Hand-over note after the visit to the county highways department

They resurface roads all summer, and two people still snap chalk lines ahead of the marking lorry. They want a road pre-marking robot: a battery machine that follows a satellite-surveyed plan and sprays a thin guide line on new asphalt. Several counties will share one tender, about 200 machines a year. They score price and service life together, so aim for the middle of the market.

What they need:
- Line within 20 mm of the plan, at 0.9 m/s or more.
- Turns on the spot without scuffing fresh asphalt.
- 8 hours on a charge, from the 48 V system their depots use.
- 10 litres of water-based paint, 12 kg. Refilling during the shift is fine.
- A line within 40 mm of a kerb as well.
- Passes over studs and chippings 25 mm high.
- Climbs a 15 degree van ramp full, and stands on it with the power cut, facing either way, wet or dry.
- One person can wheel it away when it is stopped, switched off or flat, for at least an hour.
- At most 700 wide, 800 long and 750 high, to fit their vans.
- At most 45 kg empty. Two people lift it, sometimes full.
- Survives knocks of 300 N low down and 100 N on anything that stands high.
- IP23, and an emergency stop to ISO 13850.
- Crews change the battery at the roadside with one hand tool.

It must carry their own satellite receiver: 140 across, 0.75 kg, with a 5/8-11 survey thread 15 deep. It gives 8 mm + 1 ppm and needs open sky.

Our side is the usual machine builder's set-up: machining, sheet metal, tube work, welding, printing and coating in house. Outside suppliers do castings, forgings, mouldings, extrusions, gears, springs, rubber and electronics.

**Design reasoning**

**What the ramp and the road ask**

I budget 36 kg empty. Adding up the pieces gives an estimate nearer 39 kg, so everything is sized at 39 + 12 = 51 kg, or 500 N.

- Ramp of 15°: 500 × sin 15° × 0.16 m / 2 = 10.4 N m per driven wheel. I size for 20°, which asks 13.7 N m.
- Lift: 250 N on each side.
- Energy: 48 V × 15 Ah = 720 Wh, or 90 W over 8 hours.
- Accuracy: with a base station 5 km off, the receiver uses 8 + 5 = 13 mm. That leaves 7 mm for steering and the nozzle.

**Keeping the line still while the machine turns**

Two driven wheels and a leading castor steer by speed difference. The main nozzle hangs under the middle of the drive axle with the receiver straight above it, so turning on the spot does not swing the jet.

| Choice | Taken | Alternative | Why it loses |
|---|---|---|---|
| Running gear | two driven wheels, castor | four driven wheels, skid steered | 500 N × 0.7 × 0.165 m = 58 N m of scrub on fresh asphalt |
| Drive | direct hub motors | geared motors in line | two at about 170 long fill the tub's 333 inner width, and gear play reaches the line |
| Paint feed | peristaltic pumps | pressurised canister | 1 bar on a 306 × 116 side is 3.5 kN; it becomes a pressure vessel |
| Receiver | over the nozzle | over the tank, 237 ahead | a 2° heading error moves the line 8 mm |
| Kerb line | fixed second nozzle at the right | swinging arm | another joint to hold within the 7 mm |

Track is 465. The castor swivels 400 ahead of the axle. The tank stands between them, with the battery over the castor to keep the nose down on a climb.

**Drive wheels**

Tyres of 320 at 360°/s give 1.0 m/s. Each frameless motor, 149 × 30, is rated 14 N m with a 38 N m peak. A spring-applied 20 N m brake sits mostly inside each stator and closes whenever its supply goes.

The axle stands still and carries the motor lead in its 10 mm bore. Laden, each wheel carries about 160 N. Three times that, 81 mm from the axle block, is 39 N m. On the bored and flatted 17.5 section (about 400 mm³) that gives 97 MPa, where C45 yields at about 340. But the flat ends in a sharp corner right at the block's face, where the motor's torque adds shear: that corner needs a radius, and its fatigue has to be worked out.

A clamp on the axle's flat takes the motor torque: 38 N m / 5.25 mm = 7.2 kN, against about 24 kN from four M6 screws. Two dowels square each block to the beam. Their holes are reamed in one jig after welding, so the wheels run parallel.

The castor is passive and carries about 185 N of its 80 kg rating.

**Paint, kerb and studs**

Two pumps of up to 100 ml/min draw from the canister. One feeds the middle nozzle. The other feeds the middle or the side, chosen by two cocks. A normally shut valve sits at each 0.8 mm jet. At 70 ml/min a fill lasts 10,000 / 70 = 143 minutes of painting.

The side nozzle stands 290 from the centre line behind a steel skid, whose outer face is 24 beyond the jet. The skid's lower edge is 32 above the road and the nozzle tips are at 40. The silicone skirts hang to 21 but fold over a stud.

**Mast**

Two bent hoops carry a plate, socket and pole, with the receiver's foot 490 above the road. The hoops are the weak section. A knock of 100 N at the receiver's top, 232 above them, puts 23.2 N m on two tubes 48 apart, so 483 N on each. The mast plate stiffens 84 of the 351 span. Beside it the 14 × 1.5 tube (167 mm³) sees about 483 × (351 - 84) / 4 / 167 = 193 MPa, even with its ends free to turn. S235 yields at 235.

The beacon stands 240 above the deck and ends at 313 + 240 = 553, level with the foot of the receiver's dome. On a pole 107 longer it would rise 88 above the receiver's top and take some of its sky. Much shorter, and the tank, 496 high, would hide the lens, which starts at 501.

**Materials and processes at 200 a year**

| Pieces | Material | Process | What it asks of the shape |
|---|---|---|---|
| Frame | S235 box tube 30 × 20 × 1.5 | sawn, welded | mitres, welded-in tapped bushes |
| Guards, hoops | S235 round tube | bent, notched, welded | one bend radius per tube |
| Tub, tray, crib, brackets, skid | S235 sheet | laser, press brake | straight folds, inside radius of one thickness |
| Cover, tank rail | aluminium 5052-H32 | laser, brake, welded corners | brushed cut edges |
| Wheel, motor shell, lid | aluminium A356 | sand cast, turned | draft; fits machined |
| Axle | steel C45 | turned, ground | lead-in cone to the seal track |
| Axle blocks, clamps, mast, stator carriers | aluminium 6061-T6 | milled or turned | simple set-ups |
| Nozzles | stainless 303 | turned | 12 mm hexagon |
| Gaskets | closed-cell foam | die cut | flat outlines |

Four hundred wheels a year suit sand patterns; pressure-die tooling would not pay.

Motors, brakes, bearings, castor, tyres, pumps, valves, canister, battery, driver and computer are bought.

**Stopping, and moving it afterwards**

One contact of the stop button opens the supply of the contactor coil, pumps and valves. The other tells the driver to cut torque and brake outputs. Either way the brakes close, while the computer stays on. The shroud's rim lies below the pressed button, so a flat palm trips it.

A 24 V, 0.6 Ah standby pack opens the brakes while a deck button is held: 14.4 Wh / 8 W = 1.8 hours.

**Leads and hoses**

Motor leads run through the hollow axles to the driver. All cover leads end in one keyed plug. Paint hoses stay outside the electronics bay, behind a welded bulkhead. Each suction hose hangs in one loop, so the dip tubes can be lifted out of the neck.

**Assembly and roadside service**

1. Weld and coat the frame, guards and hoops.
2. Build the motors.
3. Bolt on the castor tray and axle blocks; clamp the motors.
4. Fit electrics, rear panel, wheels and guards.
5. Fit the cover, hoops and mast.
6. Lower the battery in, screw the tank rail over it, then fit tank and hoses.

The tank rail's floor is the lid of a 196 × 266 opening. With the tank out and four screws undone, the 180 × 90 battery lifts out.

**Check against the brief**

| Target | Verdict |
|---|---|
| 20 mm line error | to be tested; 7 mm left after the receiver, and a 2% crossfall alone shifts it 490 × 0.02 = 10 mm over the nozzle, which the inertial unit must correct |
| 0.9 m/s | met, 1.0 |
| Turn on the spot, no scuffing | turn met by layout; scuffing to be tested |
| 8 h, 48 V | voltage met; electronics, brakes and one pump take about 37 W of the 90; run to be tested |
| 10 l, 12 kg | met: 10 l canister, its 12 kg counted in the 51 |
| Kerb line within 40 mm | met, 24 |
| 25 mm studs | clearance met on level wheels, lowest rigid part 32; with the left wheel up on a stud the skid dips 6 to 26, less the tyres' sag, so its edge must rise a few mm; from rest the drive eases the castor's load from 185 to about 150 N, so a 25 mm edge asks 150 × 56 / 50 = 168 N, a friction of 168 / 350 = 0.48 that wet tyres may not give, so a larger castor wheel or a run-up must be worked out; the castor running over one, to be tested |
| Climb 15° full | met, 10.4 of 14 N m |
| Stand on 15°, either way | **missed nose down in the wet**; nose down in the dry it holds by only about 1°, to be tested; met tank end uphill: 10.4 of each brake's 20 N m, and a tyre friction of 0.42 holds even 20° |
| Wheel by hand 1 h | met by calculation, 1.8 h; about 1.2 h once the castor has its brake, to be tested |
| 700 × 800 × 750 | met: 601 wide, 702 long with the castor swung forward, 572 high |
| 45 kg empty | met on the 39 kg estimate; to be weighed |
| Lift by two, knocks | to be tested |
| IP23 | to be tested |
| ISO 13850 | designed to it; to be tested |
| Battery change, one tool | met: four like screws |
| Receiver | mount met: 11 mm of thread engaged; the beacon beside it ends 572 - 553 = 19 below its top; reception, and sight of the beacon past the receiver, to be tested |
| Middle price | not costed; needs suppliers' prices and our shop hours at 200 a year |
| Service life | not worked out; needs the makers' hours for pump tubes, seals, brakes and battery |

Trade-offs I accept, except the first:
- Nose down, the unbraked castor takes load off the driven tyres. The full machine slides from about 13° wet and 16° dry. Beyond 10° the computer keeps the tank end uphill, so ramps are climbed forwards and left backwards. That does not help someone who parks it the wrong way by hand. The castor must get a spring-applied brake of its own that works together with the hub brakes and is released through the swivel's axis, as a lead beside it would wind up; its torque, and whether the swivel must lock too, have to be worked out. If it stays open on 4 W, as each hub brake does, wheeling by hand falls to 14.4 Wh / 12 W = 1.2 hours.
- Empty, the castor lifts at about 29 N m from both wheels together, far below their 76 N m peak. Acceleration is held to 0.5 m/s², and torque is cut if the castor lifts.
- The hoops lie behind the mass centre, so they are no lifting point. People lift at the upper guard rails, by the front posts.
- Large sheet blanks are brushed by hand, so their safe edges depend on the operator. The 0.3 mm edge break must be checked on each blank before it is folded.

**It can still slide off the ramp**

The model that follows still has the unbraked castor. The missing brake holds up its release, because a robot that slides can hurt someone.

design.py (build123d, millimetres) builds the pieces and their assembly, and ends with product, the parts list, where each made piece names the folder of its shop programs. Part 1 of 4:

FILE: design.py
"""Road pre-marking robot: two hub motors, a castor, a paint tank and an RTK receiver over the nozzle.

x to the robot's right, y forward, z up; the origin lies on the road under the middle of the drive axle.
"""
import math

from build123d import *


# ---------------------------------------------------------------- running gear
TRACK, WHEELBASE = 465, 400
TYRE_D, TYRE_W, TREAD_BLOCKS = 320, 62, 44  # tread pattern
AXLE_Z = TYRE_D / 2

# Hub parts share one origin: z = 0 is the face that the wheel is bolted to, +z is outboard.
BEAD_D, RIM_D, RIM_W, RIM_LIP = 203, 218, 48, 6  # bead seat and flange of ETRTO 62-203
WELL_D, RIM_BORE, RIM_MOUTH = 190, 180, 194
SPOKES, SPOKE_W, SPOKE_T, SCALLOP_R, SPOKE_ANGLE = 5, 22, 10, 42, 14
CAP_D, CAP_T, CAP_SINK = 78, 2, 3
PILOT_D, PILOT_H, BOLT_CIRCLE, WHEEL_BOLTS = 36, 6, 60, 4
RIM_MID = SPOKE_T - RIM_W / 2
RIM_BACK = SPOKE_T - RIM_W
HUB_X = TRACK / 2 - RIM_MID
# The tyre's valve stands square on the well's outer flank, and leans out past the motor through a window
VALVE_ANGLE, VALVE_HOLE, VALVE_TILT, VALVE_STEM = 180 / SPOKES, 8.5, 40, (8, 34)
WELL_BACK, WELL_LIP, WELL_FLANK = RIM_MID - 6, RIM_MID + 11, 3
WELL_FRONT = WELL_LIP - (BEAD_D - WELL_D) / 2 / math.tan(math.radians(VALVE_TILT))

SHELL_D, SHELL_FLANGE_D, SHELL_FLANGE_L, SHELL_L = 157, 170, 16, 51  # inside of the hub motor
SHELL_BORE, SHELL_FLOOR, SHELL_BOSS_D, SHELL_BOSS_L = 149, 6, 76, 14
BOLT_RING_BORE, BOLT_RING_L, WHEEL_TAP, WHEEL_DRILL = 44, 19, 13, 15  # the wheel bolts' holes are blind, so the motor stays sealed
LID_T, LID_BOSS_D, LID_SPIGOT, LID_CIRCLE, LID_SCREWS = 5, 52, 8, 159, 6
STACK_L, STACK_TOP, STACK_D, STACK_BORE, TEETH, POLES, AIR_GAP = 30, -12, 134, 90, 27, 30, 0.5
STACK_LOW = STACK_TOP - STACK_L
OUTER_BEARING, INNER_BEARING = (17, 22.8, 35, 10), (20, 27, 42, 12)  # 6003, 6004: bore, inner ring, outside, width
SEAL_D, SEAL_W, LID_WAIST_R = 35, 7, 16
LID_END = -SHELL_L - INNER_BEARING[3] - 3 - SEAL_W
ORING_Z, ORING_BORE, ORING_CORD, ORING_GROOVE, ORING_ROOT = -SHELL_L + 4, 146, 1.5, 2, 146.6  # squeezed 20 %
AXLE_END, AXLE_D, AXLE_BORE, AXLE_FLAT, AXLE_SHOULDER = -141, 17.5, 10, 7, -95
TRACK_D, TRACK_LEAD_IN = 19.9, 4.5  # DIN 3760: a 15 degree cone leads the seal onto its track, which lies below the bearing's seat
COLLAR_D, SEAT_D, CARRIER_Z, CARRIER_HUB_L, CARRIER_WEB = 25, 22, -39, 16, 4
CARRIER_TOP = CARRIER_Z + CARRIER_HUB_L
KEY_W, KEY_L, KEY_SINK, KEY_Z = 6, 14, 3.5, CARRIER_Z + CARRIER_HUB_L / 2  # DIN 6885 A
LEAD_D, LEAD_Z, LEAD_SLOT_W, SLEEVE_L = 7, CARRIER_TOP - CARRIER_WEB / 2, 12, 8
# Springs close a 20 N m brake in each hub whenever its coil is dead; 51 kg on 20 degrees ask 13.7 N m of each. The tyres hold that slope
# with the tank end uphill (friction 0.42, wet too). Nose down the unbraked castor takes their load, and the full robot slides from 13 degrees
# wet and 16 dry: beyond 10 degrees the computer keeps the tank end uphill, so that ramps are climbed forwards and left backwards
BRAKE_D, BRAKE_BORE, BRAKE_L, BRAKE_COIL_L, BRAKE_HUB, BRAKE_DISC = 80, 37, 23, 13.5, (40, 60), (74, 1.1)
BRAKE_TOP, BRAKE_CIRCLE, BRAKE_TAP = CARRIER_TOP - CARRIER_WEB, 60, 8
PIN_D, PIN_L, PIN_SINK, PIN_CIRCLE = 4, 16, 7, 52  # three pins in the lid turn the brake's discs
ENCODER_MAGNET, ENCODER_D, ENCODER_T, ENCODER_L, ENCODER_GAP = (8, 3), 14, 2, 8, 1
PRESS, SLIP, END_PLAY, PIN_FIT = 0.04, 0.04, 0.3, 0.02
# The outer rings turn: their seats are N7, drawn at the middle of that band, and retaining compound keeps them from creeping in a hot hub
RING_GRIP, AXLE_PLAY = 0.02, 0.01  # g6 on the standing axle, so that the inner rings slide on and float

BLOCK_L, BLOCK_W, BLOCK_HOLES, BLOCK_TAP, CLAMP_TAP = 40, 60, (20, 40), 20, 13
BLOCK_X = HUB_X + AXLE_SHOULDER - BLOCK_L / 2
DOWEL_D, DOWEL_L, DOWEL_SINK, DOWEL_Y = 5, 16, 12, 24  # two dowels square each block to the beam
CLAMP_T, CLAMP_GAP, CLAMP_SLOT = 20, 1, 19

CASTOR_D, CASTOR_W, CASTOR_H, CASTOR_TRAIL = 150, 44, 180, 45
CASTOR_PLATE, CASTOR_HOLES, CASTOR_T, CASTOR_HUB, CASTOR_RACE = (100, 85), (80, 60), 3, 52, 68

# ---------------------------------------------------------------- frame and tub
TUBE_W, TUBE_H, TUBE_WALL, TUBE_R = 30, 20, 1.5, 2
FRAME_HALF, FRAME_REAR, KINK_Y, FRAME_NOSE, FRAME_TOP, NOSE_ANGLE = 185, -140, 265, 465, 220, 10
FRAME_Z, FRAME_LOW = FRAME_TOP - TUBE_H / 2, FRAME_TOP - TUBE_H
TAPER = math.tan(math.radians(NOSE_ANGLE))
SIDE_X, SIDE_MID = FRAME_HALF - TUBE_W / 2, (FRAME_REAR + TUBE_W / 2 + KINK_Y) / 2
SIDE_L = KINK_Y - FRAME_REAR - TUBE_W / 2
NOSE_L = (FRAME_NOSE - TUBE_W / 2 - KINK_Y) / math.cos(math.radians(NOSE_ANGLE))
FRONT_L = 2 * (SIDE_X - (FRAME_NOSE - TUBE_W / 2 - KINK_Y) * TAPER)
CROSS_L, CROSS_Y = 2 * (FRAME_HALF - TUBE_W), KINK_Y - TUBE_W / 2 - 6
# Tapped bushes are welded through the tubes and dressed flush, so that guards, tray and hoops unbolt from outside
TUBE_BUSH, FOOT_BUSH = (12, TUBE_W, 6, 5, 17), (10, TUBE_H, 5, 4.2, 12)  # diameter, length, thread, tap drill, thread depth
BUSH_PLAY, BUSH_CHAMFER, BUSH_RUN_OUT = 0.2, 1, 3
TRAY_BOLTS = (22, 86)  # along the nose rail, from the kink
LUG_W, LUG_H, LUG_T, LUG_HOLE_Z, REAR_LUG_X, FRONT_LUG_X = 24, 20, 5, 12, 142, 100

TUB_HALF, TUB_FRONT, TUB_Z, TUB_T, TUB_LIP = 168, 246, 110, 1.5, 24
FLOOR_Z = TUB_Z + TUB_T
BEAM_W, BEAM_H, BEAM_L, BEAM_T = 72, 25, 326, 2
BLOCK_H = AXLE_Z - FLOOR_Z - BEAM_T
PANEL_T, PANEL_SCREWS, PANEL_SCREW_Z = 2, (-100, 0, 100), TUB_Z + 14
PANEL_Y = FRAME_REAR - PANEL_T
PANEL_TOP_SCREWS, PANEL_PILOT = (-55, 0, 55), 3.3
# A welded bulkhead shuts the electrics' bay; what gets past the rear panel drains away behind it
BULKHEAD_Y, BULKHEAD_HOLE = -124, 35
DRAIN_D, TUB_DRAINS, TRAY_DRAINS = 4, [(x, y) for x in (-120, 120) for y in (-131, -110, 234)], [(-125, 275), (125, 275)]
TRAY_T, TRAY_REAR, TRAY_FRONT = 3, 251, 452  # tray and tub are sealed to the frame with polyurethane seam sealer
# The tray is offered up at the front of its slots and slid aft until both cheeks seat on the taper. The play takes the two coats,
# and the slide, to either side, 0.7 a side of weld and fold scatter
TRAY_PLAY, TRAY_SLIDE, TRAY_SLOT_W = 0.2, 4, 7
SEAM = 0.4  # half the root gap of a welded corner, drawn without its bead
EDGE_BREAK = 0.3  # blanks too large for the tumbler are brushed on both faces before they are folded
CLINCH = {3: (4.2, 6.3, 1.5), 4: (5.4, 7.9, 2), 5: (6.4, 8.7, 2), 6: (8.7, 11, 4)}  # self-clinching nuts: hole, body, height
CLINCH_HOLE = CLINCH[4][0]

# ---------------------------------------------------------------- guards, hoops and mast
PIPE_D, HOOP_D, PIPE_WALL, GUARD_WALL = 12, 14, 1.5, 2
GUARD_X, GUARD_FRONT, GUARD_REAR, GUARD_R, GUARD_LEVELS = 281, 186, -176, 24, (125, 220)
GUARD_POSTS, STAY_X, STAY_BOLT_X = (140, -112), 152, 130
GUARD_PLATE_W, GUARD_T, GUARD_BOLT_Y, STAY_H, STAY_T, STAY_LEVELS = 60, 5, 20, 20, 3, (FRAME_Z, TUB_Z + 12)
GUARD_MID, POST_L = sum(GUARD_LEVELS) / 2, GUARD_LEVELS[1] - GUARD_LEVELS[0]
POST_CUT = POST_L - 6  # sawn length, before the ends are notched
GUARD_PATH = [(FRAME_HALF + GUARD_T, GUARD_FRONT), (GUARD_X, GUARD_FRONT), (GUARD_X, GUARD_REAR), (STAY_X - 10, GUARD_REAR)]
HOOP_X, HOOP_Y, HOOP_Z, HOOP_R = 175.5, 24, 340, 42
FOOT_W, FOOT_L, FOOT_T, FOOT_BOLT_Y = 19, 124, 3, 50
HOOP_H = HOOP_Z - FRAME_TOP - FOOT_T
HOOP_PATH = [(-HOOP_X, 0, 0), (-HOOP_X, 0, HOOP_H), (HOOP_X, 0, HOOP_H), (HOOP_X, 0, 0)]
MAST_PLATE, MAST_PLATE_T, MAST_SCREWS = (84, 72), 5, (52, 20)
MAST_Z = HOOP_Z + HOOP_D / 2 + MAST_PLATE_T
SOCKET_D, SOCKET_H, SOCKET_FLANGE_D, SOCKET_FLANGE_T, SOCKET_SET_Z = 36, 73, 70, 6, (25, 58)
POLE_D, POLE_L, STUD_L = 25, 120, 29
STUD_D, STUD_PITCH, STUD_RELIEF_D, STUD_RELIEF_W = 15.875, 25.4 / 11, 12.5, 4  # 5/8-11 UNC survey thread
HEAD_W, HEAD_H, HEAD_SCREW_X, HEAD_SCREW_Z, HEAD_TAP, HEAD_CHAMFER = 55, 16, 18, 6, 10, 1.5
CRADLE_T, CRADLE_HALF, CRADLE_WING, CRADLE_ANGLE = 2, 54, 18, 60
RECEIVER_Z, RECEIVER_D = MAST_Z + POLE_L + HEAD_H + CRADLE_T, 140

# ---------------------------------------------------------------- cover and what stands on it
COVER_HALF, COVER_REAR, COVER_NOSE, COVER_T, BEVEL, DECK_Z = 165, -135, 445, 2, 22, 313
COVER_PLAY, COVER_FOOT = 0.2, 20  # the lugs are tacked to the frame with its cover in place; the play takes the powder coat
GASKET_T, GASKET_GAP, GASKET_OUT, GASKET_IN = 3, 2, 4, 8  # the cover stands on feet and squeezes the foam by a third
RAIL_W, RAIL_L, RAIL_H, RAIL_Y, RAIL_T, RAIL_Z = 250, 316, 88, 237, 3, DECK_Z + GASKET_GAP
RAIL_POST, RAIL_BAND, RAIL_SILL, RAIL_SCREWS, STRAP_SLOT = 16, 13, 23, (220, 286), (28, 4)
# The rail's floor is the lid of a service opening over battery, fuses and plugs; it stands on four stops and a gasket
OPENING, OPENING_R, OPENING_SEAL, RAIL_STOP = (196, 266), 12, 8, (7.1, 4, COVER_T + GASKET_GAP)
TANK_W, TANK_L, TANK_SHOULDER, TANK_STEP, TANK_ROOF, TANK_H, TANK_WALL = 240, 306, 116, 157, 170, 178, 1.6
NECK_D, NECK_Y, TANK_CAP_D, PICKUP_X = 70, -95, 84, 13
PICKUP_PLUG, PICKUP_RISE, PICKUP_REACH, PICKUP_BARB_L, PICKUP_RIDGES, STRAINER = 12, 10, 17, 12, 3, (11, 36)
# Between tank and mast each suction hose hangs in one turn, which pays out 190 when the dip tubes are lifted from the neck
LOOP_R, LOOP_X, LOOP_Y, LOOP_Z, LOOP_PITCH, LOOP_START = 30, (28, 44), 44, 432, 8, 125
INSERT_D, INSERT_T, INSERT_LIP = 58, 3, 1.5  # in the cap
TANK_Z = RAIL_Z + RAIL_T
BEACON_AT, BEACON_H, BEACON_D, BEACON_CIRCLE = (-110, -78), 240, 60, 50  # it ends below the receiver's top, and its lens clears the tank
DOUBLER_AT, DOUBLER_W, DOUBLER_T = (-95, -65), 90, 3  # takes a knock on the beacon into the folds of the deck
STOP_AT, AERIAL_AT, LEAD_AT = (112, -86), (0, -78), (22, 55)
BUTTON_X, BUTTON_Z, BUTTON_HOLE = 135, 260, 19.2
RELEASE_AT = (75, 55)  # under the thumb of the hand that pushes on the front hoop: while it is held, the brakes are open
STOP_H, STOP_STROKE, SHROUD_D, SHROUD_T, SHROUD_SLOT = 39, 5, 46, 1.6, (20, 20)
# Rain leaves the shroud by four ports at deck level. An O-ring in its floor, squeezed 20 %, seals the button's collar to the deck
SHROUD_DRAIN, SHROUD_HOLE, STOP_SEAL = (8, 5), 26.8, (22, 2)
SHROUD_H = SHROUD_T + STOP_H - STOP_STROKE - 1  # ISO 13850: the rim lies below the pressed head, so that a flat palm trips it
HANDSET_X, HANDSET_TILT, HANDSET_W, HANDSET_L, HANDSET_T = 112, 40, 132, 94, 28

# ---------------------------------------------------------------- paint line
PUMP_X, PUMP_Z, PUMP_SCREW, PUMP_MOTOR_D, PUMP_PORT, PUMP_MID, PUMP_REACH = 141, 164, 22, 28, 11.5, 12, 26
DAMPER_X, DAMPER_Z, DAMPER_PORT_Z, DAMPER_REACH = 40, 152, 10, 26
TEE_AT, TEE_REACH = (26, -164, 115), 12
LABEL_X, LABEL_Z, LABEL_W, LABEL_H, LABEL_T, LABEL_SCREWS = -58, 152, 52, 52, 1.5, 40
HOSE_D, HOSE_BORE, BARB_L, CLIP_W, CLIP_T = 6, 4, 6, 5, 0.5
COCK_REACH, Y_REACH, Y_PORT_X, FITTING_REACH = 14, 26, 6.5, 19
VALVE_Z, VALVE_W, VALVE_H, VALVE_FOOT, VALVE_BEAD, VALVE_COIL = 55, 24, 32, (30, 8), 0.7, (22, 32)
VALVE_PORT_Z, VALVE_SCREW_Y, VALVE_SCREW_Z, VALVE_TAP, VALVE_OUTLET = 20, 7, 27, 8, 12
BRACKET_W, BRACKET_T, BRACKET_FOOT, BRACKET_LOW, BRACKET_SCREWS, BRACKET_SLOT = 60, 3, 24, 72, [(0, -20), (0, 20)], (15, 4.5)
NOZZLE_D, NOZZLE_L, NOZZLE_THREAD_L, NOZZLE_FLATS, JET_D, JET_L = 14, 15, 11, 12, 0.8, 2  # M10 x 1
SKIRT_D, SKIRT_H, SKIRT_T = 35, 42, 3  # soft: it folds over road studs, and pulls off for a spanner on the nozzle
# The tab is a skid that slides along a kerb: it stands outside the side valve, its screws and its skirt, and reaches below the nozzle
SIDE_NOZZLE_X, SIDE_TAB_FLAT, SIDE_TAB_ANGLE, SIDE_TAB_END, SIDE_TAB_LOW, SIDE_TAB_PLAY = 290, 112, 30, 22, 32, 3.5
SIDE_TAB_X, SIDE_TAB_TOP, KEY_SLOT = SKIRT_D / 2 + SIDE_TAB_PLAY, GUARD_LEVELS[0] - PIPE_D / 2, (19.5, 9)
RIB_SPAN, RIB_W, RIB_LOW, RIB_FLARE, SIDE_BRACKET_H = 100, 14, 40, 104, 26  # two ribs tie the skid to both rails
COCKS = [((24, -156, 72), (-0.1, 0.35, -0.9)), ((84, -164, 132), (0.9, 0, 0.35))]

# ---------------------------------------------------------------- electrics
# The battery stands over the castor and the power units ahead of the axle, which keeps the castor down on a climb.
BATTERY, BATTERY_Y = (180, 90, 125), 312
CRIB_H, CRIB_T, CRIB_PLAY, PAD_W, PAD_T, PAD_X = 50, 1.5, 0.7, 36, 8, 68
DRIVER_AT, CONTACTOR_AT, CONVERTER_AT, FUSE_AT, LOOM_AT, MODEM_AT = (0, 112), (-116, 205), (116, 165), (-50, 203), (28, 167), (32, 208)
LOOM_EARS = [(-44, 0), (44, 0)]
STANDBY_AT, STANDBY_EARS = (-122, 126), [(0, -42), (0, 42)]  # the brake release's own cells
DRIVER_EARS, SMALL_EARS, FUSE_EARS = [(x, y) for x in (-72, 72) for y in (-12, 12)], [(-30, 0), (30, 0)], [(-20, 0), (20, 0)]
EAR_T = 3
SHELF_W, SHELF_REAR, SHELF_FRONT, SHELF_T, PILLAR_L = 200, -52, 94, 2, 60
SHELF_Z = FLOOR_Z + PILLAR_L + SHELF_T
PILLARS = [(-40, -43), (40, -43), (-88, 86), (88, 86)]
BOARD_AT, BOARD_SIZE, BOARD_HOLES, BOARD_T, STANDOFF_L = (-46, 38), (100, 80), (92, 72), 1.6, 10
BOARD_Z = SHELF_Z - SHELF_T + STANDOFF_L
# sockets on the board, from its middle
PLUGS = {"supply": (32, -31), "stop": (17, -31), "driver": (0, -31), "valve": (-17, -31), "right pump": (-32, -31),
         "left pump": (-32, 31), "contactor": (-17, 31), "beacon": (-2, 31), "side valve": (10, 31), "computer": (29, 31)}
PLUG_H, KEYED_PLUG_H = 7, {"supply": 11, "stop": 8.5, "beacon": 6}
COMPUTER_AT, IMU_AT, SPEAKER_AT = (56, 22), (-60, -22), (86, 402)
COMPUTER_EARS, IMU_EARS, MODEM_EARS = [(0, -55), (0, 55)], [(-21, 0), (21, 0)], [(-42, 0), (42, 0)]
CHARGE_Y, CHARGE_Z, VALVE_LEADS = 222, 160, [(30, 52), (130, 210)]

LOW = (Align.CENTER, Align.CENTER, Align.MIN)
CUT = Mode.SUBTRACT
UP, DOWN, RIGHT, LEFT, FORE, AFT = (0, 0, 1), (0, 0, -1), (1, 0, 0), (-1, 0, 0), (0, 1, 0), (0, -1, 0)
SIDES = (-1, 1)


# ================================================================ features
def polar(r, angle):
    return r * math.cos(math.radians(angle)), r * math.sin(math.radians(angle))


def circle(d, count, start=0):
    return [polar(d / 2, start + 360 * k / count) for k in range(count)]


def grid(size, centre=(0, 0)):
    return [(centre[0] + i * size[0] / 2, centre[1] + j * size[1] / 2) for i in SIDES for j in SIDES]


def about(centre, points):
    return [(centre[0] + x, centre[1] + y) for x, y in points]


def chamfered(points):
    """An outline whose corners (r, z, c) are broken by c."""
    out = []
    for k, point in enumerate(points):
        if len(point) == 2:
            out.append(point)
            continue
        for other in (points[k - 1], points[(k + 1) % len(points)]):
            share = point[2] / math.dist(point[:2], other[:2])
            out.append(tuple(a + (b - a) * share for a, b in zip(point[:2], other[:2])))
    return out


def outline(points, plane=Plane.XY):
    with BuildSketch(plane) as sketch:
        with BuildLine():
            Polyline(*points, close=True)
        make_face()
    return sketch.sketch


def turned(points, mode=Mode.ADD):
    revolve(outline(chamfered(points), Plane.XZ), Axis.Z, mode=mode)


def relief(root, d, low, high):
    turned([(root / 2, low), (d / 2, low), (d / 2, high), (root / 2, high)], CUT)


def rod(d, low, high, places=((0, 0),), mode=Mode.ADD):
    with Locations(*[(x, y, low) for x, y in places]):
        Cylinder(d / 2, high - low, align=LOW, mode=mode)


def holes(d, low, high, places=((0, 0),)):
    rod(d, low, high, places, CUT)


def peg(d, start, way, length, mode=Mode.ADD):
    with Locations(Plane(start, z_dir=way)):
        Cylinder(d / 2, length, align=LOW, mode=mode)


def slab(size, low, high, places=((0, 0),), r=0, mode=Mode.ADD):
    with BuildSketch(Plane.XY.offset(low)) as sketch:
        with Locations(*places):
            RectangleRounded(*size, r) if r else Rectangle(*size)
    extrude(sketch.sketch, high - low, mode=mode)


def tapped(d, core, start, way, thread, depth, point=140):
    """A blind tapped hole, with its tap drill's point."""
    with Locations(Plane(start, z_dir=way)):
        Cylinder(d / 2, thread, align=LOW, mode=CUT)
        Cylinder(core / 2, depth, align=LOW, mode=CUT)
        with Locations((0, 0, depth)):
            Cone(core / 2, 0, core / 2 / math.tan(math.radians(point / 2)), align=LOW, mode=CUT)


def reamed(d, start, way, depth, run_out=0):
    """A blind hole for a pin, with its drill's point."""
    tapped(d, d - 0.2, start, way, depth, depth + run_out)


def bent_strip(points, t, plane):
    """The section of a folded strip along its middle line, with an inside radius of one thickness."""
    with BuildSketch(plane) as sketch:
        with BuildLine():
            FilletPolyline(*points, radius=1.5 * t)
        trace(line_width=t)
    return sketch.sketch


def pan(corners, folds, t, way=1):
    """A sheet on z = 0, bounded by corners (anticlockwise, outside sizes), whose edge k is folded by folds[k] = [(angle, length), ...]."""
    count, corners, up = len(corners), [Vector(*c) for c in corners], Vector(0, 0, way)
    along = [(corners[(k + 1) % count] - corners[k]).normalized() for k in range(count)]
    out = [Vector(a.Y, -a.X) for a in along]
    setback = lambda angle: 2 * t * math.tan(math.radians(angle / 2))
    inset = [setback(f[0][0]) if f else 0 for f in folds]
    floor = [corners[k] + (along[k] * inset[k - 1] - along[k - 1] * inset[k]) / along[k - 1].cross(along[k]).Z for k in range(count)]
    with BuildPart() as sheet:
        extrude(outline([(p.X, p.Y) for p in floor]), t, dir=up)
        for k, chain in enumerate(folds):
            after = (k + 1) % count
            ends = [SEAM * bool(folds[k - 1]), (floor[after] - floor[k]).length - SEAM * bool(folds[after])]
            mitre = [math.tan(math.radians(along[j - 1].get_angle(along[j]) / 2)) * bool(folds[j - 1] and folds[j]) * s for j, s in ((k, -1), (after, 1))]
            spread = lambda point: [e + m * (point - floor[k]).dot(out[k]) for e, m in zip(ends, mitre)]
            root, heading, inward, span = floor[k], out[k], up, ends
            for n, (angle, length) in enumerate(chain):
                axis = Axis(root + inward * 2 * t, heading.cross(inward))
                edge = [root + along[k] * s + inward * w for s, w in ((span[0], 0), (span[1], 0), (span[1], t), (span[0], t))]
                revolve(Face(Wire.make_polygon(edge)), axis, angle)
                heading, inward = (v.rotate(Axis((0, 0, 0), axis.direction), angle) for v in (heading, inward))
                root = axis.position - inward * 2 * t
                tip = root + heading * (length - setback(angle) - (setback(chain[n + 1][0]) if chain[n + 1:] else 0))
                first = [new if abs(new - old) > SEAM else old for new, old in zip(spread(root + inward * t), span)]
                span = first if abs(heading.Z) > 0.999 else spread(tip + inward * t)
                wall = [root + along[k] * first[0], root + along[k] * first[1], tip + along[k] * span[1], tip + along[k] * span[0]]
                extrude(Face(Wire.make_polygon(wall)), t, dir=inward)
                root = tip
    return sheet.part


def cut_edges(sheet, open_holes=(), open_corners=False):
    """The straight cut edges on both faces of a folded sheet, the rims of its open holes (by diameter), and the ends of its folds at unwelded corners."""
    sides = {}
    for face in sheet.faces():
        for edge in face.edges():
            sides.setdefault(edge, []).append(face)
    folds = {edge for edge, pair in sides.items() if pair[0].normal_at(edge @ 0.5).dot(pair[-1].normal_at(edge @ 0.5)) > 0.999}
    skin = list(sheet.faces().sort_by(SortBy.AREA)[-2:])
    for face in skin:
        skin += [other for edge in face.edges() if edge in folds for other in sides[edge] if other not in skin]
    edges = ShapeList(edge for face in skin for edge in face.edges() if edge not in folds and edge.length > 4)
    return edges.filter_by(lambda edge: round(2 * edge.radius, 1) in open_holes if edge.is_closed else open_corners or edge.geom_type == GeomType.LINE)


def oblong(half, rear, front):
    """Corners for pan; its edges come in the order rear, right, front, left."""
    return [(-half, rear), (half, rear), (half, front), (-half, front)]


def box_tube(length, start=0, end=0):
    """Frame tube along x about its middle; its mitres leave the -y side the longer."""
    with BuildPart() as tube:
        with BuildSketch(Plane.YZ):
            RectangleRounded(TUBE_W, TUBE_H, TUBE_R)
            RectangleRounded(TUBE_W - 2 * TUBE_WALL, TUBE_H - 2 * TUBE_WALL, TUBE_R - TUBE_WALL, mode=CUT)
        extrude(amount=length / 2 + TUBE_W, both=True)
        for side, angle in zip(SIDES, (start, end)):
            x, y = polar(1, angle)
            split(bisect_by=Plane((side * length / 2, 0, 0), z_dir=(side * x, y, 0)), keep=Keep.BOTTOM)
    return tube.part


def bent_pipe(points, radius, d, wall):
    with BuildPart() as pipe:
        with BuildLine() as path:
            FilletPolyline(*points, radius=radius)
        with BuildSketch(Plane(points[0], z_dir=Vector(points[1]) - Vector(points[0]))):
            Circle(d / 2)
            Circle(d / 2 - wall, mode=CUT)
        sweep(path=path.wire())
    return pipe.part


def eared_case(size, ears, r=3):
    """An electrical unit on a base with screw ears."""
    slab(size[:2], 0, size[2], r=r)
    reach = [max(size[k] - 2 * r, 2 * max(abs(e[k]) for e in ears) + 11) if any(e[k] for e in ears) else 16 for k in (0, 1)]
    slab(reach, 0, EAR_T, r=3)
    holes(4.5, 0, EAR_T, ears)


# ================================================================ frame: welded steel tube, powder coated black
# holes of the frame tubes: along the tube from its middle
SIDE_GUARD_HOLES = [GUARD_FRONT + s * GUARD_BOLT_Y - SIDE_MID for s in SIDES]
SIDE_HOOP_HOLES = [(s * FOOT_BOLT_Y - SIDE_MID, SIDE_X - HOOP_X) for s in SIDES]
NOSE_HOLES = [b - NOSE_L / 2 for b in TRAY_BOLTS]
REAR_HOLES = [s * STAY_BOLT_X for s in SIDES]
TUBE_BUSH_HOLE, FOOT_BUSH_HOLE = TUBE_BUSH[0] + BUSH_PLAY, FOOT_BUSH[0] + BUSH_PLAY
MITRES = {"rear": (45, 45), "side": (45, NOSE_ANGLE / 2), "nose": (NOSE_ANGLE / 2, 45 - NOSE_ANGLE / 2), "front": (45 - NOSE_ANGLE / 2,) * 2}


def make_rear_tube():
    with BuildPart() as tube:
        add(box_tube(2 * SIDE_X, *MITRES["rear"]))
        for x in REAR_HOLES:
            peg(TUBE_BUSH_HOLE, (x, -TUBE_W, 0), FORE, 2 * TUBE_W, CUT)
        for x in PANEL_TOP_SCREWS:
            peg(PANEL_PILOT, (x, -TUBE_W, 0), FORE, TUBE_W, CUT)
    return tube.part


def make_side_rail():
    with BuildPart() as tube:
        add(box_tube(SIDE_L, *MITRES["side"]))
        for x in SIDE_GUARD_HOLES:
            peg(TUBE_BUSH_HOLE, (x, -TUBE_W, 0), FORE, 2 * TUBE_W, CUT)
        holes(FOOT_BUSH_HOLE, -TUBE_H, TUBE_H, SIDE_HOOP_HOLES)
    return tube.part


def make_nose_rail():
    with BuildPart() as tube:
        add(box_tube(NOSE_L, *MITRES["nose"]))
        for x in NOSE_HOLES:
            peg(TUBE_BUSH_HOLE, (x, -TUBE_W, 0), FORE, 2 * TUBE_W, CUT)
    return tube.part


def make_front_tube():
    return box_tube(FRONT_L, *MITRES["front"])


def make_cross_tube():
    return box_tube(CROSS_L)


def weld_bush(d, length, thread, core, depth):  # z = 0 at its mouth
    with BuildPart() as bush:
        turned([(0, 0), (d / 2, 0, BUSH_CHAMFER), (d / 2, -length, BUSH_CHAMFER), (0, -length)])
        tapped(thread, core, (0, 0, 0), DOWN, depth, depth + BUSH_RUN_OUT)
    return bush.part


def make_tube_bush():
    return weld_bush(*TUBE_BUSH)


def make_foot_bush():
    return weld_bush(*FOOT_BUSH)


def make_cover_lug():
    with BuildPart() as lug:
        slab((LUG_W, LUG_H), 0, LUG_T, [(0, LUG_H / 2)])
        fillet(lug.edges().filter_by(Axis.Z).group_by(Axis.Y)[-1], 4)
        holes(4, 0, LUG_T, [(0, LUG_HOLE_Z)])  # M4
    return lug.part


BLOCK_SCREWS = [p for s in SIDES for p in grid(BLOCK_HOLES, (s * BLOCK_X, 0))]
DOWELS = grid((2 * BLOCK_X, 2 * DOWEL_Y))
UNIT_SCREWS = (about(DRIVER_AT, DRIVER_EARS) + about(CONTACTOR_AT, SMALL_EARS) + about(CONVERTER_AT, SMALL_EARS) + about(FUSE_AT, FUSE_EARS)
               + about(LOOM_AT, LOOM_EARS) + about(MODEM_AT, MODEM_EARS) + about(STANDBY_AT, STANDBY_EARS))
AXLE_HOLE, GROMMET_HOLE, GLAND_HOLE, SOCKET_HOLE = 25, 8, 12.3, 16.2


def make_tub(brushed=True):
    wall = [(90, FRAME_LOW - TUB_Z)]
    with BuildPart() as tub:
        add(pan(oblong(TUB_HALF, FRAME_REAR, TUB_FRONT), [[(90, TUB_LIP)], wall, wall, wall], TUB_T))
        peg(AXLE_HOLE, (-FRAME_HALF, 0, AXLE_Z - TUB_Z), RIGHT, 2 * FRAME_HALF, CUT)
        peg(SOCKET_HOLE, (FRAME_HALF, CHARGE_Y, CHARGE_Z - TUB_Z), LEFT, FRAME_HALF, CUT)
        for x in PANEL_SCREWS:
            peg(CLINCH_HOLE, (x, FRAME_REAR, PANEL_SCREW_Z - TUB_Z), FORE, TUB_T, CUT)
        for x in REAR_HOLES:
            peg(CLINCH[6][0], (x, FRAME_REAR, STAY_LEVELS[1] - TUB_Z), FORE, TUB_T, CUT)
        holes(DRAIN_D, 0, TUB_T, TUB_DRAINS)
        holes(DOWEL_D + 2, 0, TUB_T, DOWELS)
        holes(9, 0, TUB_T, BLOCK_SCREWS)
        holes(CLINCH_HOLE, 0, TUB_T, UNIT_SCREWS)
        holes(4.5, 0, TUB_T, PILLARS)
        holes(5.5, 0, TUB_T, BRACKET_SCREWS)
        holes(GLAND_HOLE, 0, TUB_T, VALVE_LEADS)
        if brushed:
            chamfer(cut_edges(tub, (DRAIN_D, DOWEL_D + 2)), EDGE_BREAK)
    return tub.part


def make_axle_beam():
    with BuildPart() as beam:
        add(pan(oblong(BEAM_L / 2, -BEAM_W / 2, BEAM_W / 2), [[(90, BEAM_H)], [], [(90, BEAM_H)], []], BEAM_T))
        holes(9, 0, BEAM_T, BLOCK_SCREWS)
        holes(5.5, 0, BEAM_T, BRACKET_SCREWS)
        holes(DOWEL_D + PIN_FIT, 0, BEAM_T, DOWELS)  # all four are reamed in one jig after welding, which sets the wheels parallel
    return beam.part


def make_bulkhead():  # drawn in x and height above the road
    with BuildPart() as bulkhead:
        slab((2 * (TUB_HALF - TUB_T), FRAME_LOW - FLOOR_Z), 0, TUB_T, [(0, (FRAME_LOW + FLOOR_Z) / 2)])
        fillet(bulkhead.edges().filter_by(Axis.Z).group_by(Axis.Y)[0], TUB_T)
        holes(BULKHEAD_HOLE, 0, TUB_T, [(s * PUMP_X, PUMP_Z) for s in SIDES])
    return bulkhead.part


def make_battery_crib():
    half_x, half_y = (size / 2 + CRIB_PLAY + CRIB_T for size in BATTERY[:2])
    with BuildPart() as crib:
        add(pan(oblong(half_x, -half_y, half_y), [[(90, CRIB_H)]] * 4, CRIB_T))
        slab((BATTERY[0] - 30, BATTERY[1] - 30), 0, CRIB_T, r=10, mode=CUT)
    return crib.part


PUMP_SCREWS = [(s * PUMP_X, PUMP_Z + k * PUMP_SCREW) for s in SIDES for k in SIDES]
STAY_BOLTS = [(x, z) for x in REAR_HOLES for z in STAY_LEVELS]
LABEL_HOLES = [(LABEL_X + s * LABEL_SCREWS / 2, LABEL_Z) for s in SIDES]


def make_rear_panel(brushed=True):  # drawn in x and height above the road
    with BuildPart() as panel:
        slab((2 * FRAME_HALF, FRAME_TOP - TUB_Z), 0, PANEL_T, [(0, (FRAME_TOP + TUB_Z) / 2)], 3)
        holes(PUMP_MOTOR_D + 1, 0, PANEL_T, [(s * PUMP_X, PUMP_Z) for s in SIDES])
        holes(CLINCH[3][0], 0, PANEL_T, PUMP_SCREWS + LABEL_HOLES)
        holes(5.5, 0, PANEL_T, [(DAMPER_X, DAMPER_Z)])
        holes(5, 0, PANEL_T, [(x, PANEL_SCREW_Z) for x in PANEL_SCREWS] + [(x, FRAME_Z) for x in PANEL_TOP_SCREWS])
        holes(7, 0, PANEL_T, STAY_BOLTS)
        if brushed:
            chamfer(cut_edges(panel), EDGE_BREAK)
    return panel.part


def make_rating_plate():
    with BuildPart() as plate:
        slab((LABEL_W, LABEL_H), 0, LABEL_T, r=2)
        holes(3.4, 0, LABEL_T, [(s * LABEL_SCREWS / 2, 0) for s in SIDES])
    return plate.part


def nose_point(side, along, out):
    """A point beside a nose rail, along it from the kink and out from its middle line, with the way out."""
    x, y = polar(1, NOSE_ANGLE)
    return Vector(side * (SIDE_X - along * y + out * x), KINK_Y + along * x + out * y, FRAME_Z), Vector(side * x, y, 0)


NOSE_SCREWS, SOUND_HOLE = about(SPEAKER_AT, SMALL_EARS), 7


def make_castor_tray(brushed=True):
    half = lambda y: SIDE_X + (TUBE_W / 2 + TRAY_PLAY + TRAY_T) / math.cos(math.radians(NOSE_ANGLE)) - (y - KINK_Y) * TAPER
    corners = [(-half(TRAY_REAR), TRAY_REAR), (half(TRAY_REAR), TRAY_REAR), (half(TRAY_FRONT), TRAY_FRONT), (-half(TRAY_FRONT), TRAY_FRONT)]
    lip, cheek = [(90, FRAME_LOW - CASTOR_H)], [(90, FRAME_TOP - CASTOR_H)]
    with BuildPart() as tray:
        add(pan(corners, [lip, cheek, lip, cheek], TRAY_T))
        holes(9, 0, TRAY_T, grid(CASTOR_HOLES, (0, WHEELBASE)))
        holes(CLINCH_HOLE, 0, TRAY_T, NOSE_SCREWS)
        holes(DRAIN_D, 0, TRAY_T, TRAY_DRAINS)
        holes(SOUND_HOLE, 0, TRAY_T, about(SPEAKER_AT, [(0, 0)] + circle(24, 6)))
        for side in SIDES:
            for along in TRAY_BOLTS:
                point, way = nose_point(side, along, TUBE_W / 2 - 1)
                with BuildSketch(Plane(point - Vector(0, 0, CASTOR_H), way.cross(Vector(UP)), way)):
                    SlotCenterToCenter(2 * TRAY_SLIDE, TRAY_SLOT_W)
                extrude(amount=TRAY_T + 2, mode=CUT)
        if brushed:
            chamfer(cut_edges(tray, (DRAIN_D, SOUND_HOLE), open_corners=True), EDGE_BREAK)
    return tray.part


# ================================================================ wheel guards, hoops and mast
def make_guard_rail():
    return bent_pipe([(x, y, 0) for x, y in GUARD_PATH], GUARD_R, PIPE_D, GUARD_WALL)


def make_guard_post():
    with BuildPart() as post:
        rod(PIPE_D, -POST_CUT / 2, POST_CUT / 2)
        holes(PIPE_D - 2 * PIPE_WALL, -POST_L, POST_L)
        for end in SIDES:  # notched to the rails
            peg(PIPE_D, (0, -PIPE_D, end * POST_L / 2), FORE, 2 * PIPE_D, CUT)
    return post.part


def make_guard_plate():
    high = POST_L / 2 + 12
    with BuildPart() as plate:
        extrude(outline([(-16, -high), (16, -high), (16, 10), (GUARD_PLATE_W / 2, 26), (GUARD_PLATE_W / 2, high),
                         (-GUARD_PLATE_W / 2, high), (-GUARD_PLATE_W / 2, 26), (-16, 10)]), GUARD_T)
        fillet(plate.edges().filter_by(Axis.Z), 5)
        holes(7, 0, GUARD_T, [(s * GUARD_BOLT_Y, FRAME_Z - GUARD_MID) for s in SIDES])
    return plate.part


def make_guard_stay():
    with BuildPart() as stay:
        path = [(STAY_BOLT_X - 11, PANEL_Y - STAY_T / 2), (STAY_X, PANEL_Y - STAY_T / 2), (STAY_X, PIPE_D / 2 + GUARD_REAR)]
        extrude(bent_strip(path, STAY_T, Plane.XY), STAY_H / 2, both=True)
        peg(7, (STAY_BOLT_X, PANEL_Y, 0), AFT, STAY_T, CUT)
    return stay.part


def make_rail_plug():  # z = 0 on the tube's end
    bore = PIPE_D - 2 * GUARD_WALL
    with BuildPart() as plug:
        turned([(0, 2), (PIPE_D / 2, 2, 1), (PIPE_D / 2, 0), (bore / 2 - 1, 0), (bore / 2 - 1, -10), (0, -10)])
        for z in (-3, -6, -9):  # ribs, as fitted
            rod(bore + 0.06, z, z + 1)
    return plug.part


def valve_slots(x, size=BRACKET_SLOT):
    """Two slots through a plate whose inner face lies at x, in line with the screws that set the nozzle's height."""
    with BuildSketch(Plane.YZ.offset(x)) as slots:
        with Locations(*[(s * VALVE_SCREW_Y, VALVE_Z + VALVE_SCREW_Z + 2) for s in SIDES]):
            SlotOverall(*size, rotation=90)
    extrude(slots.sketch, BRACKET_T, mode=CUT)


def make_side_nozzle_tab():  # x = 0 on the nozzle, z = 0 on the road; its ends are welded under the lower rail
    flat, rail = SIDE_TAB_X + BRACKET_T / 2, GUARD_X - SIDE_NOZZLE_X
    across, along = polar(1, 90 - SIDE_TAB_ANGLE)
    wing = (flat - rail) / across
    half = [(rail, SIDE_TAB_FLAT / 2 + wing * along + SIDE_TAB_END), (rail, SIDE_TAB_FLAT / 2 + wing * along), (flat, SIDE_TAB_FLAT / 2)]
    ramp = [(12, SIDE_TAB_LOW), (wing - 4, BRACKET_LOW), (2 * wing, BRACKET_LOW), (2 * wing, SIDE_TAB_LOW)]
    with BuildPart() as tab:
        extrude(bent_strip(half + [(x, -y) for x, y in half[::-1]], BRACKET_T, Plane.XY.offset(SIDE_TAB_LOW)), SIDE_TAB_TOP - SIDE_TAB_LOW, dir=UP)
        for side in SIDES:  # the wings' lower edges rise, and ride over what lies on the road
            way = Vector(-across, side * along)
            extrude(outline(ramp, Plane((flat, side * SIDE_TAB_FLAT / 2, 0), way, way.cross(Vector(UP)))), SIDE_TAB_END, both=True, mode=CUT)
        valve_slots(SIDE_TAB_X, KEY_SLOT)  # screws and key pass through
    return tab.part


def make_skid_rib():  # placed as the tab; hose and lead of the valve pass inside its narrow foot
    rail, foot = GUARD_X - SIDE_NOZZLE_X, SIDE_TAB_X - RIB_W
    with BuildPart() as rib:
        extrude(outline([(foot, RIB_LOW + RIB_W), (SIDE_TAB_X, RIB_LOW), (SIDE_TAB_X, SIDE_TAB_TOP), (rail + RIB_W, GUARD_LEVELS[1]), (rail, GUARD_LEVELS[1]),
                         (rail, SIDE_TAB_TOP - BRACKET_T), (foot, RIB_FLARE)], Plane.XZ), BRACKET_T / 2, both=True)
        for z in GUARD_LEVELS:  # notched to the rails
            peg(PIPE_D, (rail, -BRACKET_T, z), FORE, 2 * BRACKET_T, CUT)
    return rib.part


def make_side_valve_bracket():  # placed as the tab, and welded between its ribs
    with BuildPart() as bracket:
        slab((BRACKET_T, RIB_SPAN), BRACKET_LOW, BRACKET_LOW + SIDE_BRACKET_H, [(VALVE_W / 2 + BRACKET_T / 2, 0)])
        valve_slots(VALVE_W / 2)
    return bracket.part


def make_hoop():
    return bent_pipe(HOOP_PATH, HOOP_R, HOOP_D, PIPE_WALL)


def make_hoop_foot():
    with BuildPart() as foot:
        slab((FOOT_W, FOOT_L), 0, FOOT_T, r=4)
        holes(6, 0, FOOT_T, [(0, s * FOOT_BOLT_Y) for s in SIDES])
        holes(4, 0, FOOT_T, [(0, s * HOOP_Y) for s in SIDES])  # vent the hoops
    return foot.part


def make_mast_plate():
    with BuildPart() as plate:
        slab(MAST_PLATE, 0, MAST_PLATE_T, r=10)
        holes(5, 0, MAST_PLATE_T, grid(MAST_SCREWS))  # M5
    return plate.part


SOCKET_OUTLINE = [(POLE_D / 2, SOCKET_H, 0.5), (SOCKET_D / 2, SOCKET_H, 1), (SOCKET_D / 2, SOCKET_FLANGE_T), (SOCKET_FLANGE_D / 2, SOCKET_FLANGE_T, 0.5),
                  (SOCKET_FLANGE_D / 2, 0, 0.5), (POLE_D / 2, 0)]


def make_mast_socket():
    with BuildPart() as socket:
        turned(SOCKET_OUTLINE)
        holes(5.5, 0, SOCKET_FLANGE_T, grid(MAST_SCREWS))
        for z in SOCKET_SET_Z:
            peg(5, (0, 0, z), FORE, SOCKET_D, CUT)  # M5
    return socket.part


POLE_R = (POLE_D - SLIP) / 2
POLE_OUTLINE = [(0, 0), (POLE_R, 0, 1), (POLE_R, POLE_L, 0.5), (STUD_D / 2, POLE_L), (STUD_D / 2, POLE_L + STUD_L, 1.5), (0, POLE_L + STUD_L)]


def make_mast_pole():
    with BuildPart() as pole:
        turned(POLE_OUTLINE)
        relief(STUD_RELIEF_D, STUD_D, POLE_L, POLE_L + STUD_RELIEF_W)
    return pole.part


def make_mast_head():
    with BuildPart() as head:
        slab((HEAD_W, HEAD_W), 0, HEAD_H)
        chamfer(head.edges().filter_by(Axis.X).group_by(Axis.Z)[-1], HEAD_CHAMFER)  # clears the cradle's bend
        holes(STUD_D, 0, HEAD_H)
        for side in SIDES:
            tapped(4, 3.3, (side * HEAD_SCREW_X, -HEAD_W / 2, HEAD_SCREW_Z), FORE, HEAD_TAP, HEAD_TAP + 3)
    return head.part


def make_receiver_cradle():
    wing, rear = [(CRADLE_ANGLE, CRADLE_WING)], -HEAD_W / 2
    with BuildPart() as cradle:
        add(pan(oblong(CRADLE_HALF, rear + CRADLE_T + 4, -rear - CRADLE_T - 4), [[], wing, [], wing], CRADLE_T))
        skirt = [(0, CRADLE_T / 2), (rear - CRADLE_T / 2, CRADLE_T / 2), (rear - CRADLE_T / 2, -HEAD_H)]
        extrude(bent_strip(skirt, CRADLE_T, Plane.YZ), HEAD_W / 2, both=True)
        holes(17, 0, CRADLE_T)
        for side in SIDES:
            peg(4.5, (side * HEAD_SCREW_X, rear, HEAD_SCREW_Z - HEAD_H), AFT, CRADLE_T, CUT)
    return cradle.part


# ================================================================ cover and tank rail: lime; corner seams are welded and dressed
COVER_SCREWS = [(s * REAR_LUG_X, COVER_REAR, AFT) for s in SIDES] + [(s * FRONT_LUG_X, COVER_NOSE, FORE) for s in SIDES]
# two feet on each side, before and behind the kink, take the tank's weight straight down to the frame
SIDE_FEET = [Pos(s * COVER_HALF, KINK_Y + BEVEL * math.tan(math.radians(NOSE_ANGLE / 2))) * Rot(0, 0, s * NOSE_ANGLE * (k > 0)) * Pos(-s * COVER_T / 2, k * COVER_FOOT)
             for s in SIDES for k in SIDES]
BEACON_SCREWS = about(BEACON_AT, circle(BEACON_CIRCLE, 4, 45))


def deck_corners():
    half, rear, nose = COVER_HALF - BEVEL, COVER_REAR + BEVEL, COVER_NOSE - BEVEL
    tip = half - (nose - KINK_Y) * TAPER
    return [(-half, rear), (half, rear), (half, KINK_Y), (tip, nose), (-tip, nose), (-half, KINK_Y)]


def make_cover(brushed=True):
    sole = FRAME_TOP - DECK_Z
    skirt = [(45, BEVEL * math.sqrt(2)), (45, -sole - GASKET_GAP - BEVEL)]
    with BuildPart() as cover:
        add(pan(deck_corners(), [skirt] * 6, COVER_T, -1))
        slab((COVER_FOOT, COVER_T), sole, sole + GASKET_GAP, [(x, y - way[1] * COVER_T / 2) for x, y, way in COVER_SCREWS])
        with Locations(*[foot * Pos(0, 0, sole) for foot in SIDE_FEET]):
            Box(COVER_T, COVER_FOOT, GASKET_GAP, align=LOW)
        holes(22.3, -COVER_T, 0, [STOP_AT])  # 22 mm control
        holes(12.5, -COVER_T, 0, [AERIAL_AT])
        holes(SOCKET_HOLE, -COVER_T, 0, [LEAD_AT])
        holes(GROMMET_HOLE, -COVER_T, 0, [BEACON_AT])
        holes(5, -COVER_T, 0, BEACON_SCREWS)
        holes(RAIL_STOP[0], -COVER_T, 0, grid(RAIL_SCREWS, (0, RAIL_Y)))
        slab(OPENING, -COVER_T, 0, [(0, RAIL_Y)], OPENING_R, CUT)
        holes(BUTTON_HOLE, -COVER_T, 0, [RELEASE_AT])
        peg(BUTTON_HOLE, (BUTTON_X, COVER_REAR, BUTTON_Z - DECK_Z), FORE, COVER_T, CUT)
        for x, y, way in COVER_SCREWS:
            peg(5.5, (x, y, sole + LUG_HOLE_Z), -Vector(way), COVER_T, CUT)
        if brushed:  # rim and opening; the other edges go into the corner welds
            chamfer(cut_edges(cover).filter_by(Plane.XY), EDGE_BREAK)
    return cover.part


def make_cover_gasket():  # it butts against the ends of the lugs, which dam the water behind the cover's feet
    deck = outline(deck_corners())
    with BuildPart() as gasket:
        with BuildSketch():
            offset(deck, BEVEL + GASKET_OUT, kind=Kind.INTERSECTION)
            offset(deck, BEVEL - GASKET_IN, kind=Kind.INTERSECTION, mode=CUT)
        extrude(amount=GASKET_T)
        slab((LUG_W, 2 * GASKET_IN), 0, GASKET_T, [(x, y + way[1] * (COVER_PLAY - GASKET_IN)) for x, y, way in COVER_SCREWS], mode=CUT)
        with Locations(*[foot * Pos(math.copysign(GASKET_OUT, foot.position.X), 0) for foot in SIDE_FEET]):  # behind these feet the foam runs on
            Box(COVER_T + 2 * GASKET_OUT, COVER_FOOT, GASKET_T, align=LOW, mode=CUT)
        slab((FOOT_W, FOOT_L + 2), 0, GASKET_T, [(s * HOOP_X, 0) for s in SIDES], mode=CUT)
    return gasket.part


def make_rail_gasket():
    with BuildPart() as gasket:
        slab([size + 2 * OPENING_SEAL for size in OPENING], 0, GASKET_T, r=OPENING_R + OPENING_SEAL)
        slab(OPENING, 0, GASKET_T, r=OPENING_R, mode=CUT)
    return gasket.part

def make_beacon_doubler():
    with BuildPart() as doubler:
        slab((DOUBLER_W, DOUBLER_W), 0, DOUBLER_T, [DOUBLER_AT], 6)
        holes(CLINCH_HOLE, 0, DOUBLER_T, BEACON_SCREWS)
        holes(GROMMET_HOLE, 0, DOUBLER_T, [BEACON_AT])
    return doubler.part


def make_tank_rail(brushed=True):
    with BuildPart() as rail:
        add(pan(oblong(RAIL_W / 2, -RAIL_L / 2, RAIL_L / 2), [[(90, RAIL_H)]] * 4, RAIL_T))
        for plane, width in ((Plane.YZ, RAIL_L), (Plane.XZ, RAIL_W)):
            with BuildSketch(plane):
                with Locations((0, (RAIL_SILL + RAIL_H - RAIL_BAND) / 2)):
                    RectangleRounded(width - 2 * RAIL_POST, RAIL_H - RAIL_BAND - RAIL_SILL, 3)
                if width == RAIL_L:
                    with Locations((0, RAIL_SILL - 10)):
                        SlotOverall(*STRAP_SLOT)
            extrude(amount=RAIL_L, both=True, mode=CUT)
        holes(DRAIN_D, 0, RAIL_T, grid((RAIL_SCREWS[0], RAIL_SCREWS[1] / 2)))  # outside the gasket
        holes(4.5, 0, RAIL_T, grid(RAIL_SCREWS))
        if brushed:
            chamfer(cut_edges(rail), EDGE_BREAK)
    return rail.part


# ================================================================ wheel and hub motor
# the tyre's side of the rim, from the outboard lip to the inboard one
WELL = [(BEAD_D / 2, WELL_LIP), (WELL_D / 2, WELL_FRONT), (WELL_D / 2, WELL_BACK), (BEAD_D / 2, WELL_BACK - WELL_FLANK)]
RIM_BED = [(RIM_D / 2, SPOKE_T - RIM_LIP, 1), (BEAD_D / 2, SPOKE_T - RIM_LIP), *WELL, (BEAD_D / 2, RIM_BACK + RIM_LIP), (RIM_D / 2, RIM_BACK + RIM_LIP, 1)]
RIM_INSIDE = [(RIM_MOUTH / 2, RIM_BACK), (RIM_MOUTH / 2 - 1, RIM_BACK + 10), (RIM_BORE / 2 + 1, WELL_BACK - 2), (RIM_BORE / 2, 0)]
WHEEL_HOLES = circle(BOLT_CIRCLE, WHEEL_BOLTS)
VALVE_SEAT = Vector(*polar((BEAD_D + WELL_D) / 4, VALVE_ANGLE), (WELL_LIP + WELL_FRONT) / 2)
VALVE_WAY, VALVE_HOLE_L = Vector(*polar(-1, VALVE_ANGLE), math.tan(math.radians(VALVE_TILT))).normalized(), 20


def window(z):
    """The opening between two spokes at height z; it widens toward the face, for draft."""
    half, grow = 180 / SPOKES, z / SPOKE_T
    apex, rim = (SPOKE_W / 2 + 1 - grow) / math.sin(math.radians(half)), (RIM_BORE + (RIM_MOUTH - RIM_BORE) * grow) / 2
    with BuildSketch(Plane.XY.offset(z)) as opening:
        with BuildLine():
            Polyline((apex, 0), *about((apex, 0), [polar(RIM_D, s * half) for s in SIDES]), close=True)
        make_face()
        fillet(opening.vertices().sort_by(Axis.X)[0], SCALLOP_R + grow)
        with Locations(Rot(0, 0, 180)):
            Circle(rim, mode=Mode.INTERSECT)
        fillet(opening.vertices().group_by(Axis.X)[-1], 4)
    return opening.sketch.face()


def wheel_windows(top=SPOKE_T):
    one = Solid.make_loft([window(z).outer_wire() for z in (0, top)], ruled=True)
    return [one.rotate(Axis.Z, 360 * (k + 0.5) / SPOKES) for k in range(SPOKES)]


WHEEL_OUTLINE = [(PILOT_D / 2, 0, 0.5), (PILOT_D / 2, SPOKE_T - CAP_SINK), (CAP_D / 2 + 1, SPOKE_T - CAP_SINK), (CAP_D / 2 + 1, SPOKE_T, 0.5),
                 (RIM_D / 2, SPOKE_T, 1.5), *RIM_BED, (RIM_D / 2, RIM_BACK, 1.5), *RIM_INSIDE]


def make_wheel():
    with BuildPart() as wheel:
        turned(WHEEL_OUTLINE)
        add(wheel_windows(), mode=CUT)
        holes(9, 0, SPOKE_T, WHEEL_HOLES)
        peg(VALVE_HOLE, VALVE_SEAT - VALVE_WAY, VALVE_WAY, VALVE_HOLE_L, CUT)
    return wheel.part


def make_hub_plate():  # spreads the bolts' load on the alloy hub
    with BuildPart() as plate:
        rod(CAP_D, 0, CAP_T)
        holes(9, 0, CAP_T, WHEEL_HOLES)
        holes(12, 0, CAP_T)
    return plate.part


def make_tyre():
    top, bead, half, seat = TYRE_D / 2, BEAD_D / 2, TYRE_W / 2, RIM_W / 2 - RIM_LIP
    with BuildPart() as tyre:
        with BuildSketch(Plane.XZ):
            with BuildLine():
                Polyline((RIM_D / 2 + 1, seat - 5), (bead, seat - 5), (bead, seat), (RIM_D / 2 + 0.5, seat))
                ThreePointArc((RIM_D / 2 + 0.5, seat), (top - 27, half), (top - 8, half - 6))
                ThreePointArc((top - 8, half - 6), (top - 2, half / 2 - 2), (top, 0))
                ThreePointArc((RIM_D / 2 + 1, seat - 5), (top - 27, half - 4), (top - 7, 0))
                mirror(about=Plane.XZ)
            make_face()
            with Locations(*[(top + rise, s * z) for s in SIDES for z, rise in ((5.5, 1), (16, -1.5))]):  # grooves round the tread
                Rectangle(8, 2.4, mode=CUT)
            with Locations(*[(r, s * z) for s in SIDES for r, z in ((RIM_D / 2 + 6, seat + 6.2), (top - 21, half - 0.2))]):  # ribs round the sidewalls
                Circle(1)
        revolve(axis=Axis.Z)
        pitch = 360 / TREAD_BLOCKS
        with Locations(*[Rot(0, 0, (k + abs(row) / 2) * pitch) * Pos(top + 2 - 1.5 * abs(row), 0, row * 10.75) for k in range(TREAD_BLOCKS) for row in (-1, 0, 1)]):
            Box(9, 3, 10, mode=CUT)  # cross grooves of the three middle rows
        with Locations(*[Rot(0, 0, k * pitch) * Pos(top, 0, s * 25) * Rot(0, -s * 38, 0) for k in range(TREAD_BLOCKS) for s in SIDES]):  # shoulder blocks
            Box(19, 5, 30, mode=CUT)
    return tyre.part


def make_inner_tube():  # as inflated: it fills the tyre and lies in the rim's well
    top, half, toe, wall = TYRE_D / 2 - 7.1, TYRE_W / 2 - 4.1, RIM_W / 2 - RIM_LIP - 5.1, 1
    bead = lambda side: [(RIM_D / 2 + 1, RIM_MID + side * toe), (BEAD_D / 2, RIM_MID + side * toe)]
    with BuildPart() as tube:
        with BuildSketch(Plane.XZ):
            with BuildLine():
                Polyline(*bead(1), *WELL, *bead(-1)[::-1])
                for side in SIDES:
                    ThreePointArc(bead(side)[0], (top - 19.9, RIM_MID + side * half), (top, RIM_MID))
            make_face()
            offset(amount=-wall, kind=Kind.INTERSECTION, mode=CUT)
        revolve(axis=Axis.Z)
        d, length = VALVE_STEM  # straight car valve and its cap
        peg(d, VALVE_SEAT - VALVE_WAY * wall / 2, VALVE_WAY, length)
        peg(d + 1.5, VALVE_SEAT + VALVE_WAY * length, -VALVE_WAY, 10)
        peg(3, VALVE_SEAT - VALVE_WAY * 2 * wall, VALVE_WAY, length - 2, CUT)
    return tube.part


AXLE_TIP = OUTER_BEARING[3] - SHELL_BOSS_L
MAGNET_Z = AXLE_TIP + ENCODER_T + ENCODER_GAP
SHELL_FALL = 1  # the end wall falls away from the wheel's seat
SHELL_SKIN = [(SHELL_BOSS_D / 2 + 4, 0), (SHELL_BOSS_D / 2 + 8, -SHELL_FALL), (SHELL_D / 2, -SHELL_FALL, 3), (SHELL_D / 2, SHELL_FLANGE_L - SHELL_L + 4),
              (SHELL_FLANGE_D / 2, SHELL_FLANGE_L - SHELL_L)]
SHELL_BORES = [(SHELL_BORE / 2, -SHELL_L, 1), (SHELL_BORE / 2, STACK_TOP), (SHELL_BORE / 2 - 3, STACK_TOP), (SHELL_BORE / 2 - 3.5, -SHELL_FLOOR, 1.5)]
SHELL_SEAT_R, LID_SEAT_R = ((bearing[2] - RING_GRIP) / 2 for bearing in (OUTER_BEARING, INNER_BEARING))
SHELL_SEAT = [(SHELL_SEAT_R, -SHELL_BOSS_L, 0.5), (SHELL_SEAT_R, OUTER_BEARING[3] - SHELL_BOSS_L),
              (14.5, OUTER_BEARING[3] - SHELL_BOSS_L), (14.5, MAGNET_Z)]
MAGNET_POCKET = (ENCODER_MAGNET[0] + 0.1, MAGNET_Z + ENCODER_MAGNET[1])
LID_HOLES = circle(LID_CIRCLE, LID_SCREWS, 30)
# The motor closes and opens on three M5 jacking screws in the lid, while studs in the shell's screw holes keep the magnets off the stack.
JACK_HOLES, PIN_HOLES, BRAKE_SCREWS = circle(LID_CIRCLE, 3), circle(PIN_CIRCLE, 3), circle(BRAKE_CIRCLE, 3)
LID_TAP = 9
PILOT_R = (PILOT_D - SLIP) / 2
SHELL_OUTLINE = [(0, PILOT_H), (PILOT_R, PILOT_H, 1), (PILOT_R, 0), *SHELL_SKIN, (SHELL_FLANGE_D / 2, -SHELL_L, 0.5), *SHELL_BORES,
                 (SHELL_BOSS_D / 2 + 3, -SHELL_FLOOR), (SHELL_BOSS_D / 2, -SHELL_FLOOR - 3), (SHELL_BOSS_D / 2 - 0.5, -BOLT_RING_L),
                 (BOLT_RING_BORE / 2, -BOLT_RING_L, 0.5), (BOLT_RING_BORE / 2, -SHELL_BOSS_L), *SHELL_SEAT, (0, SHELL_SEAT[-1][1])]
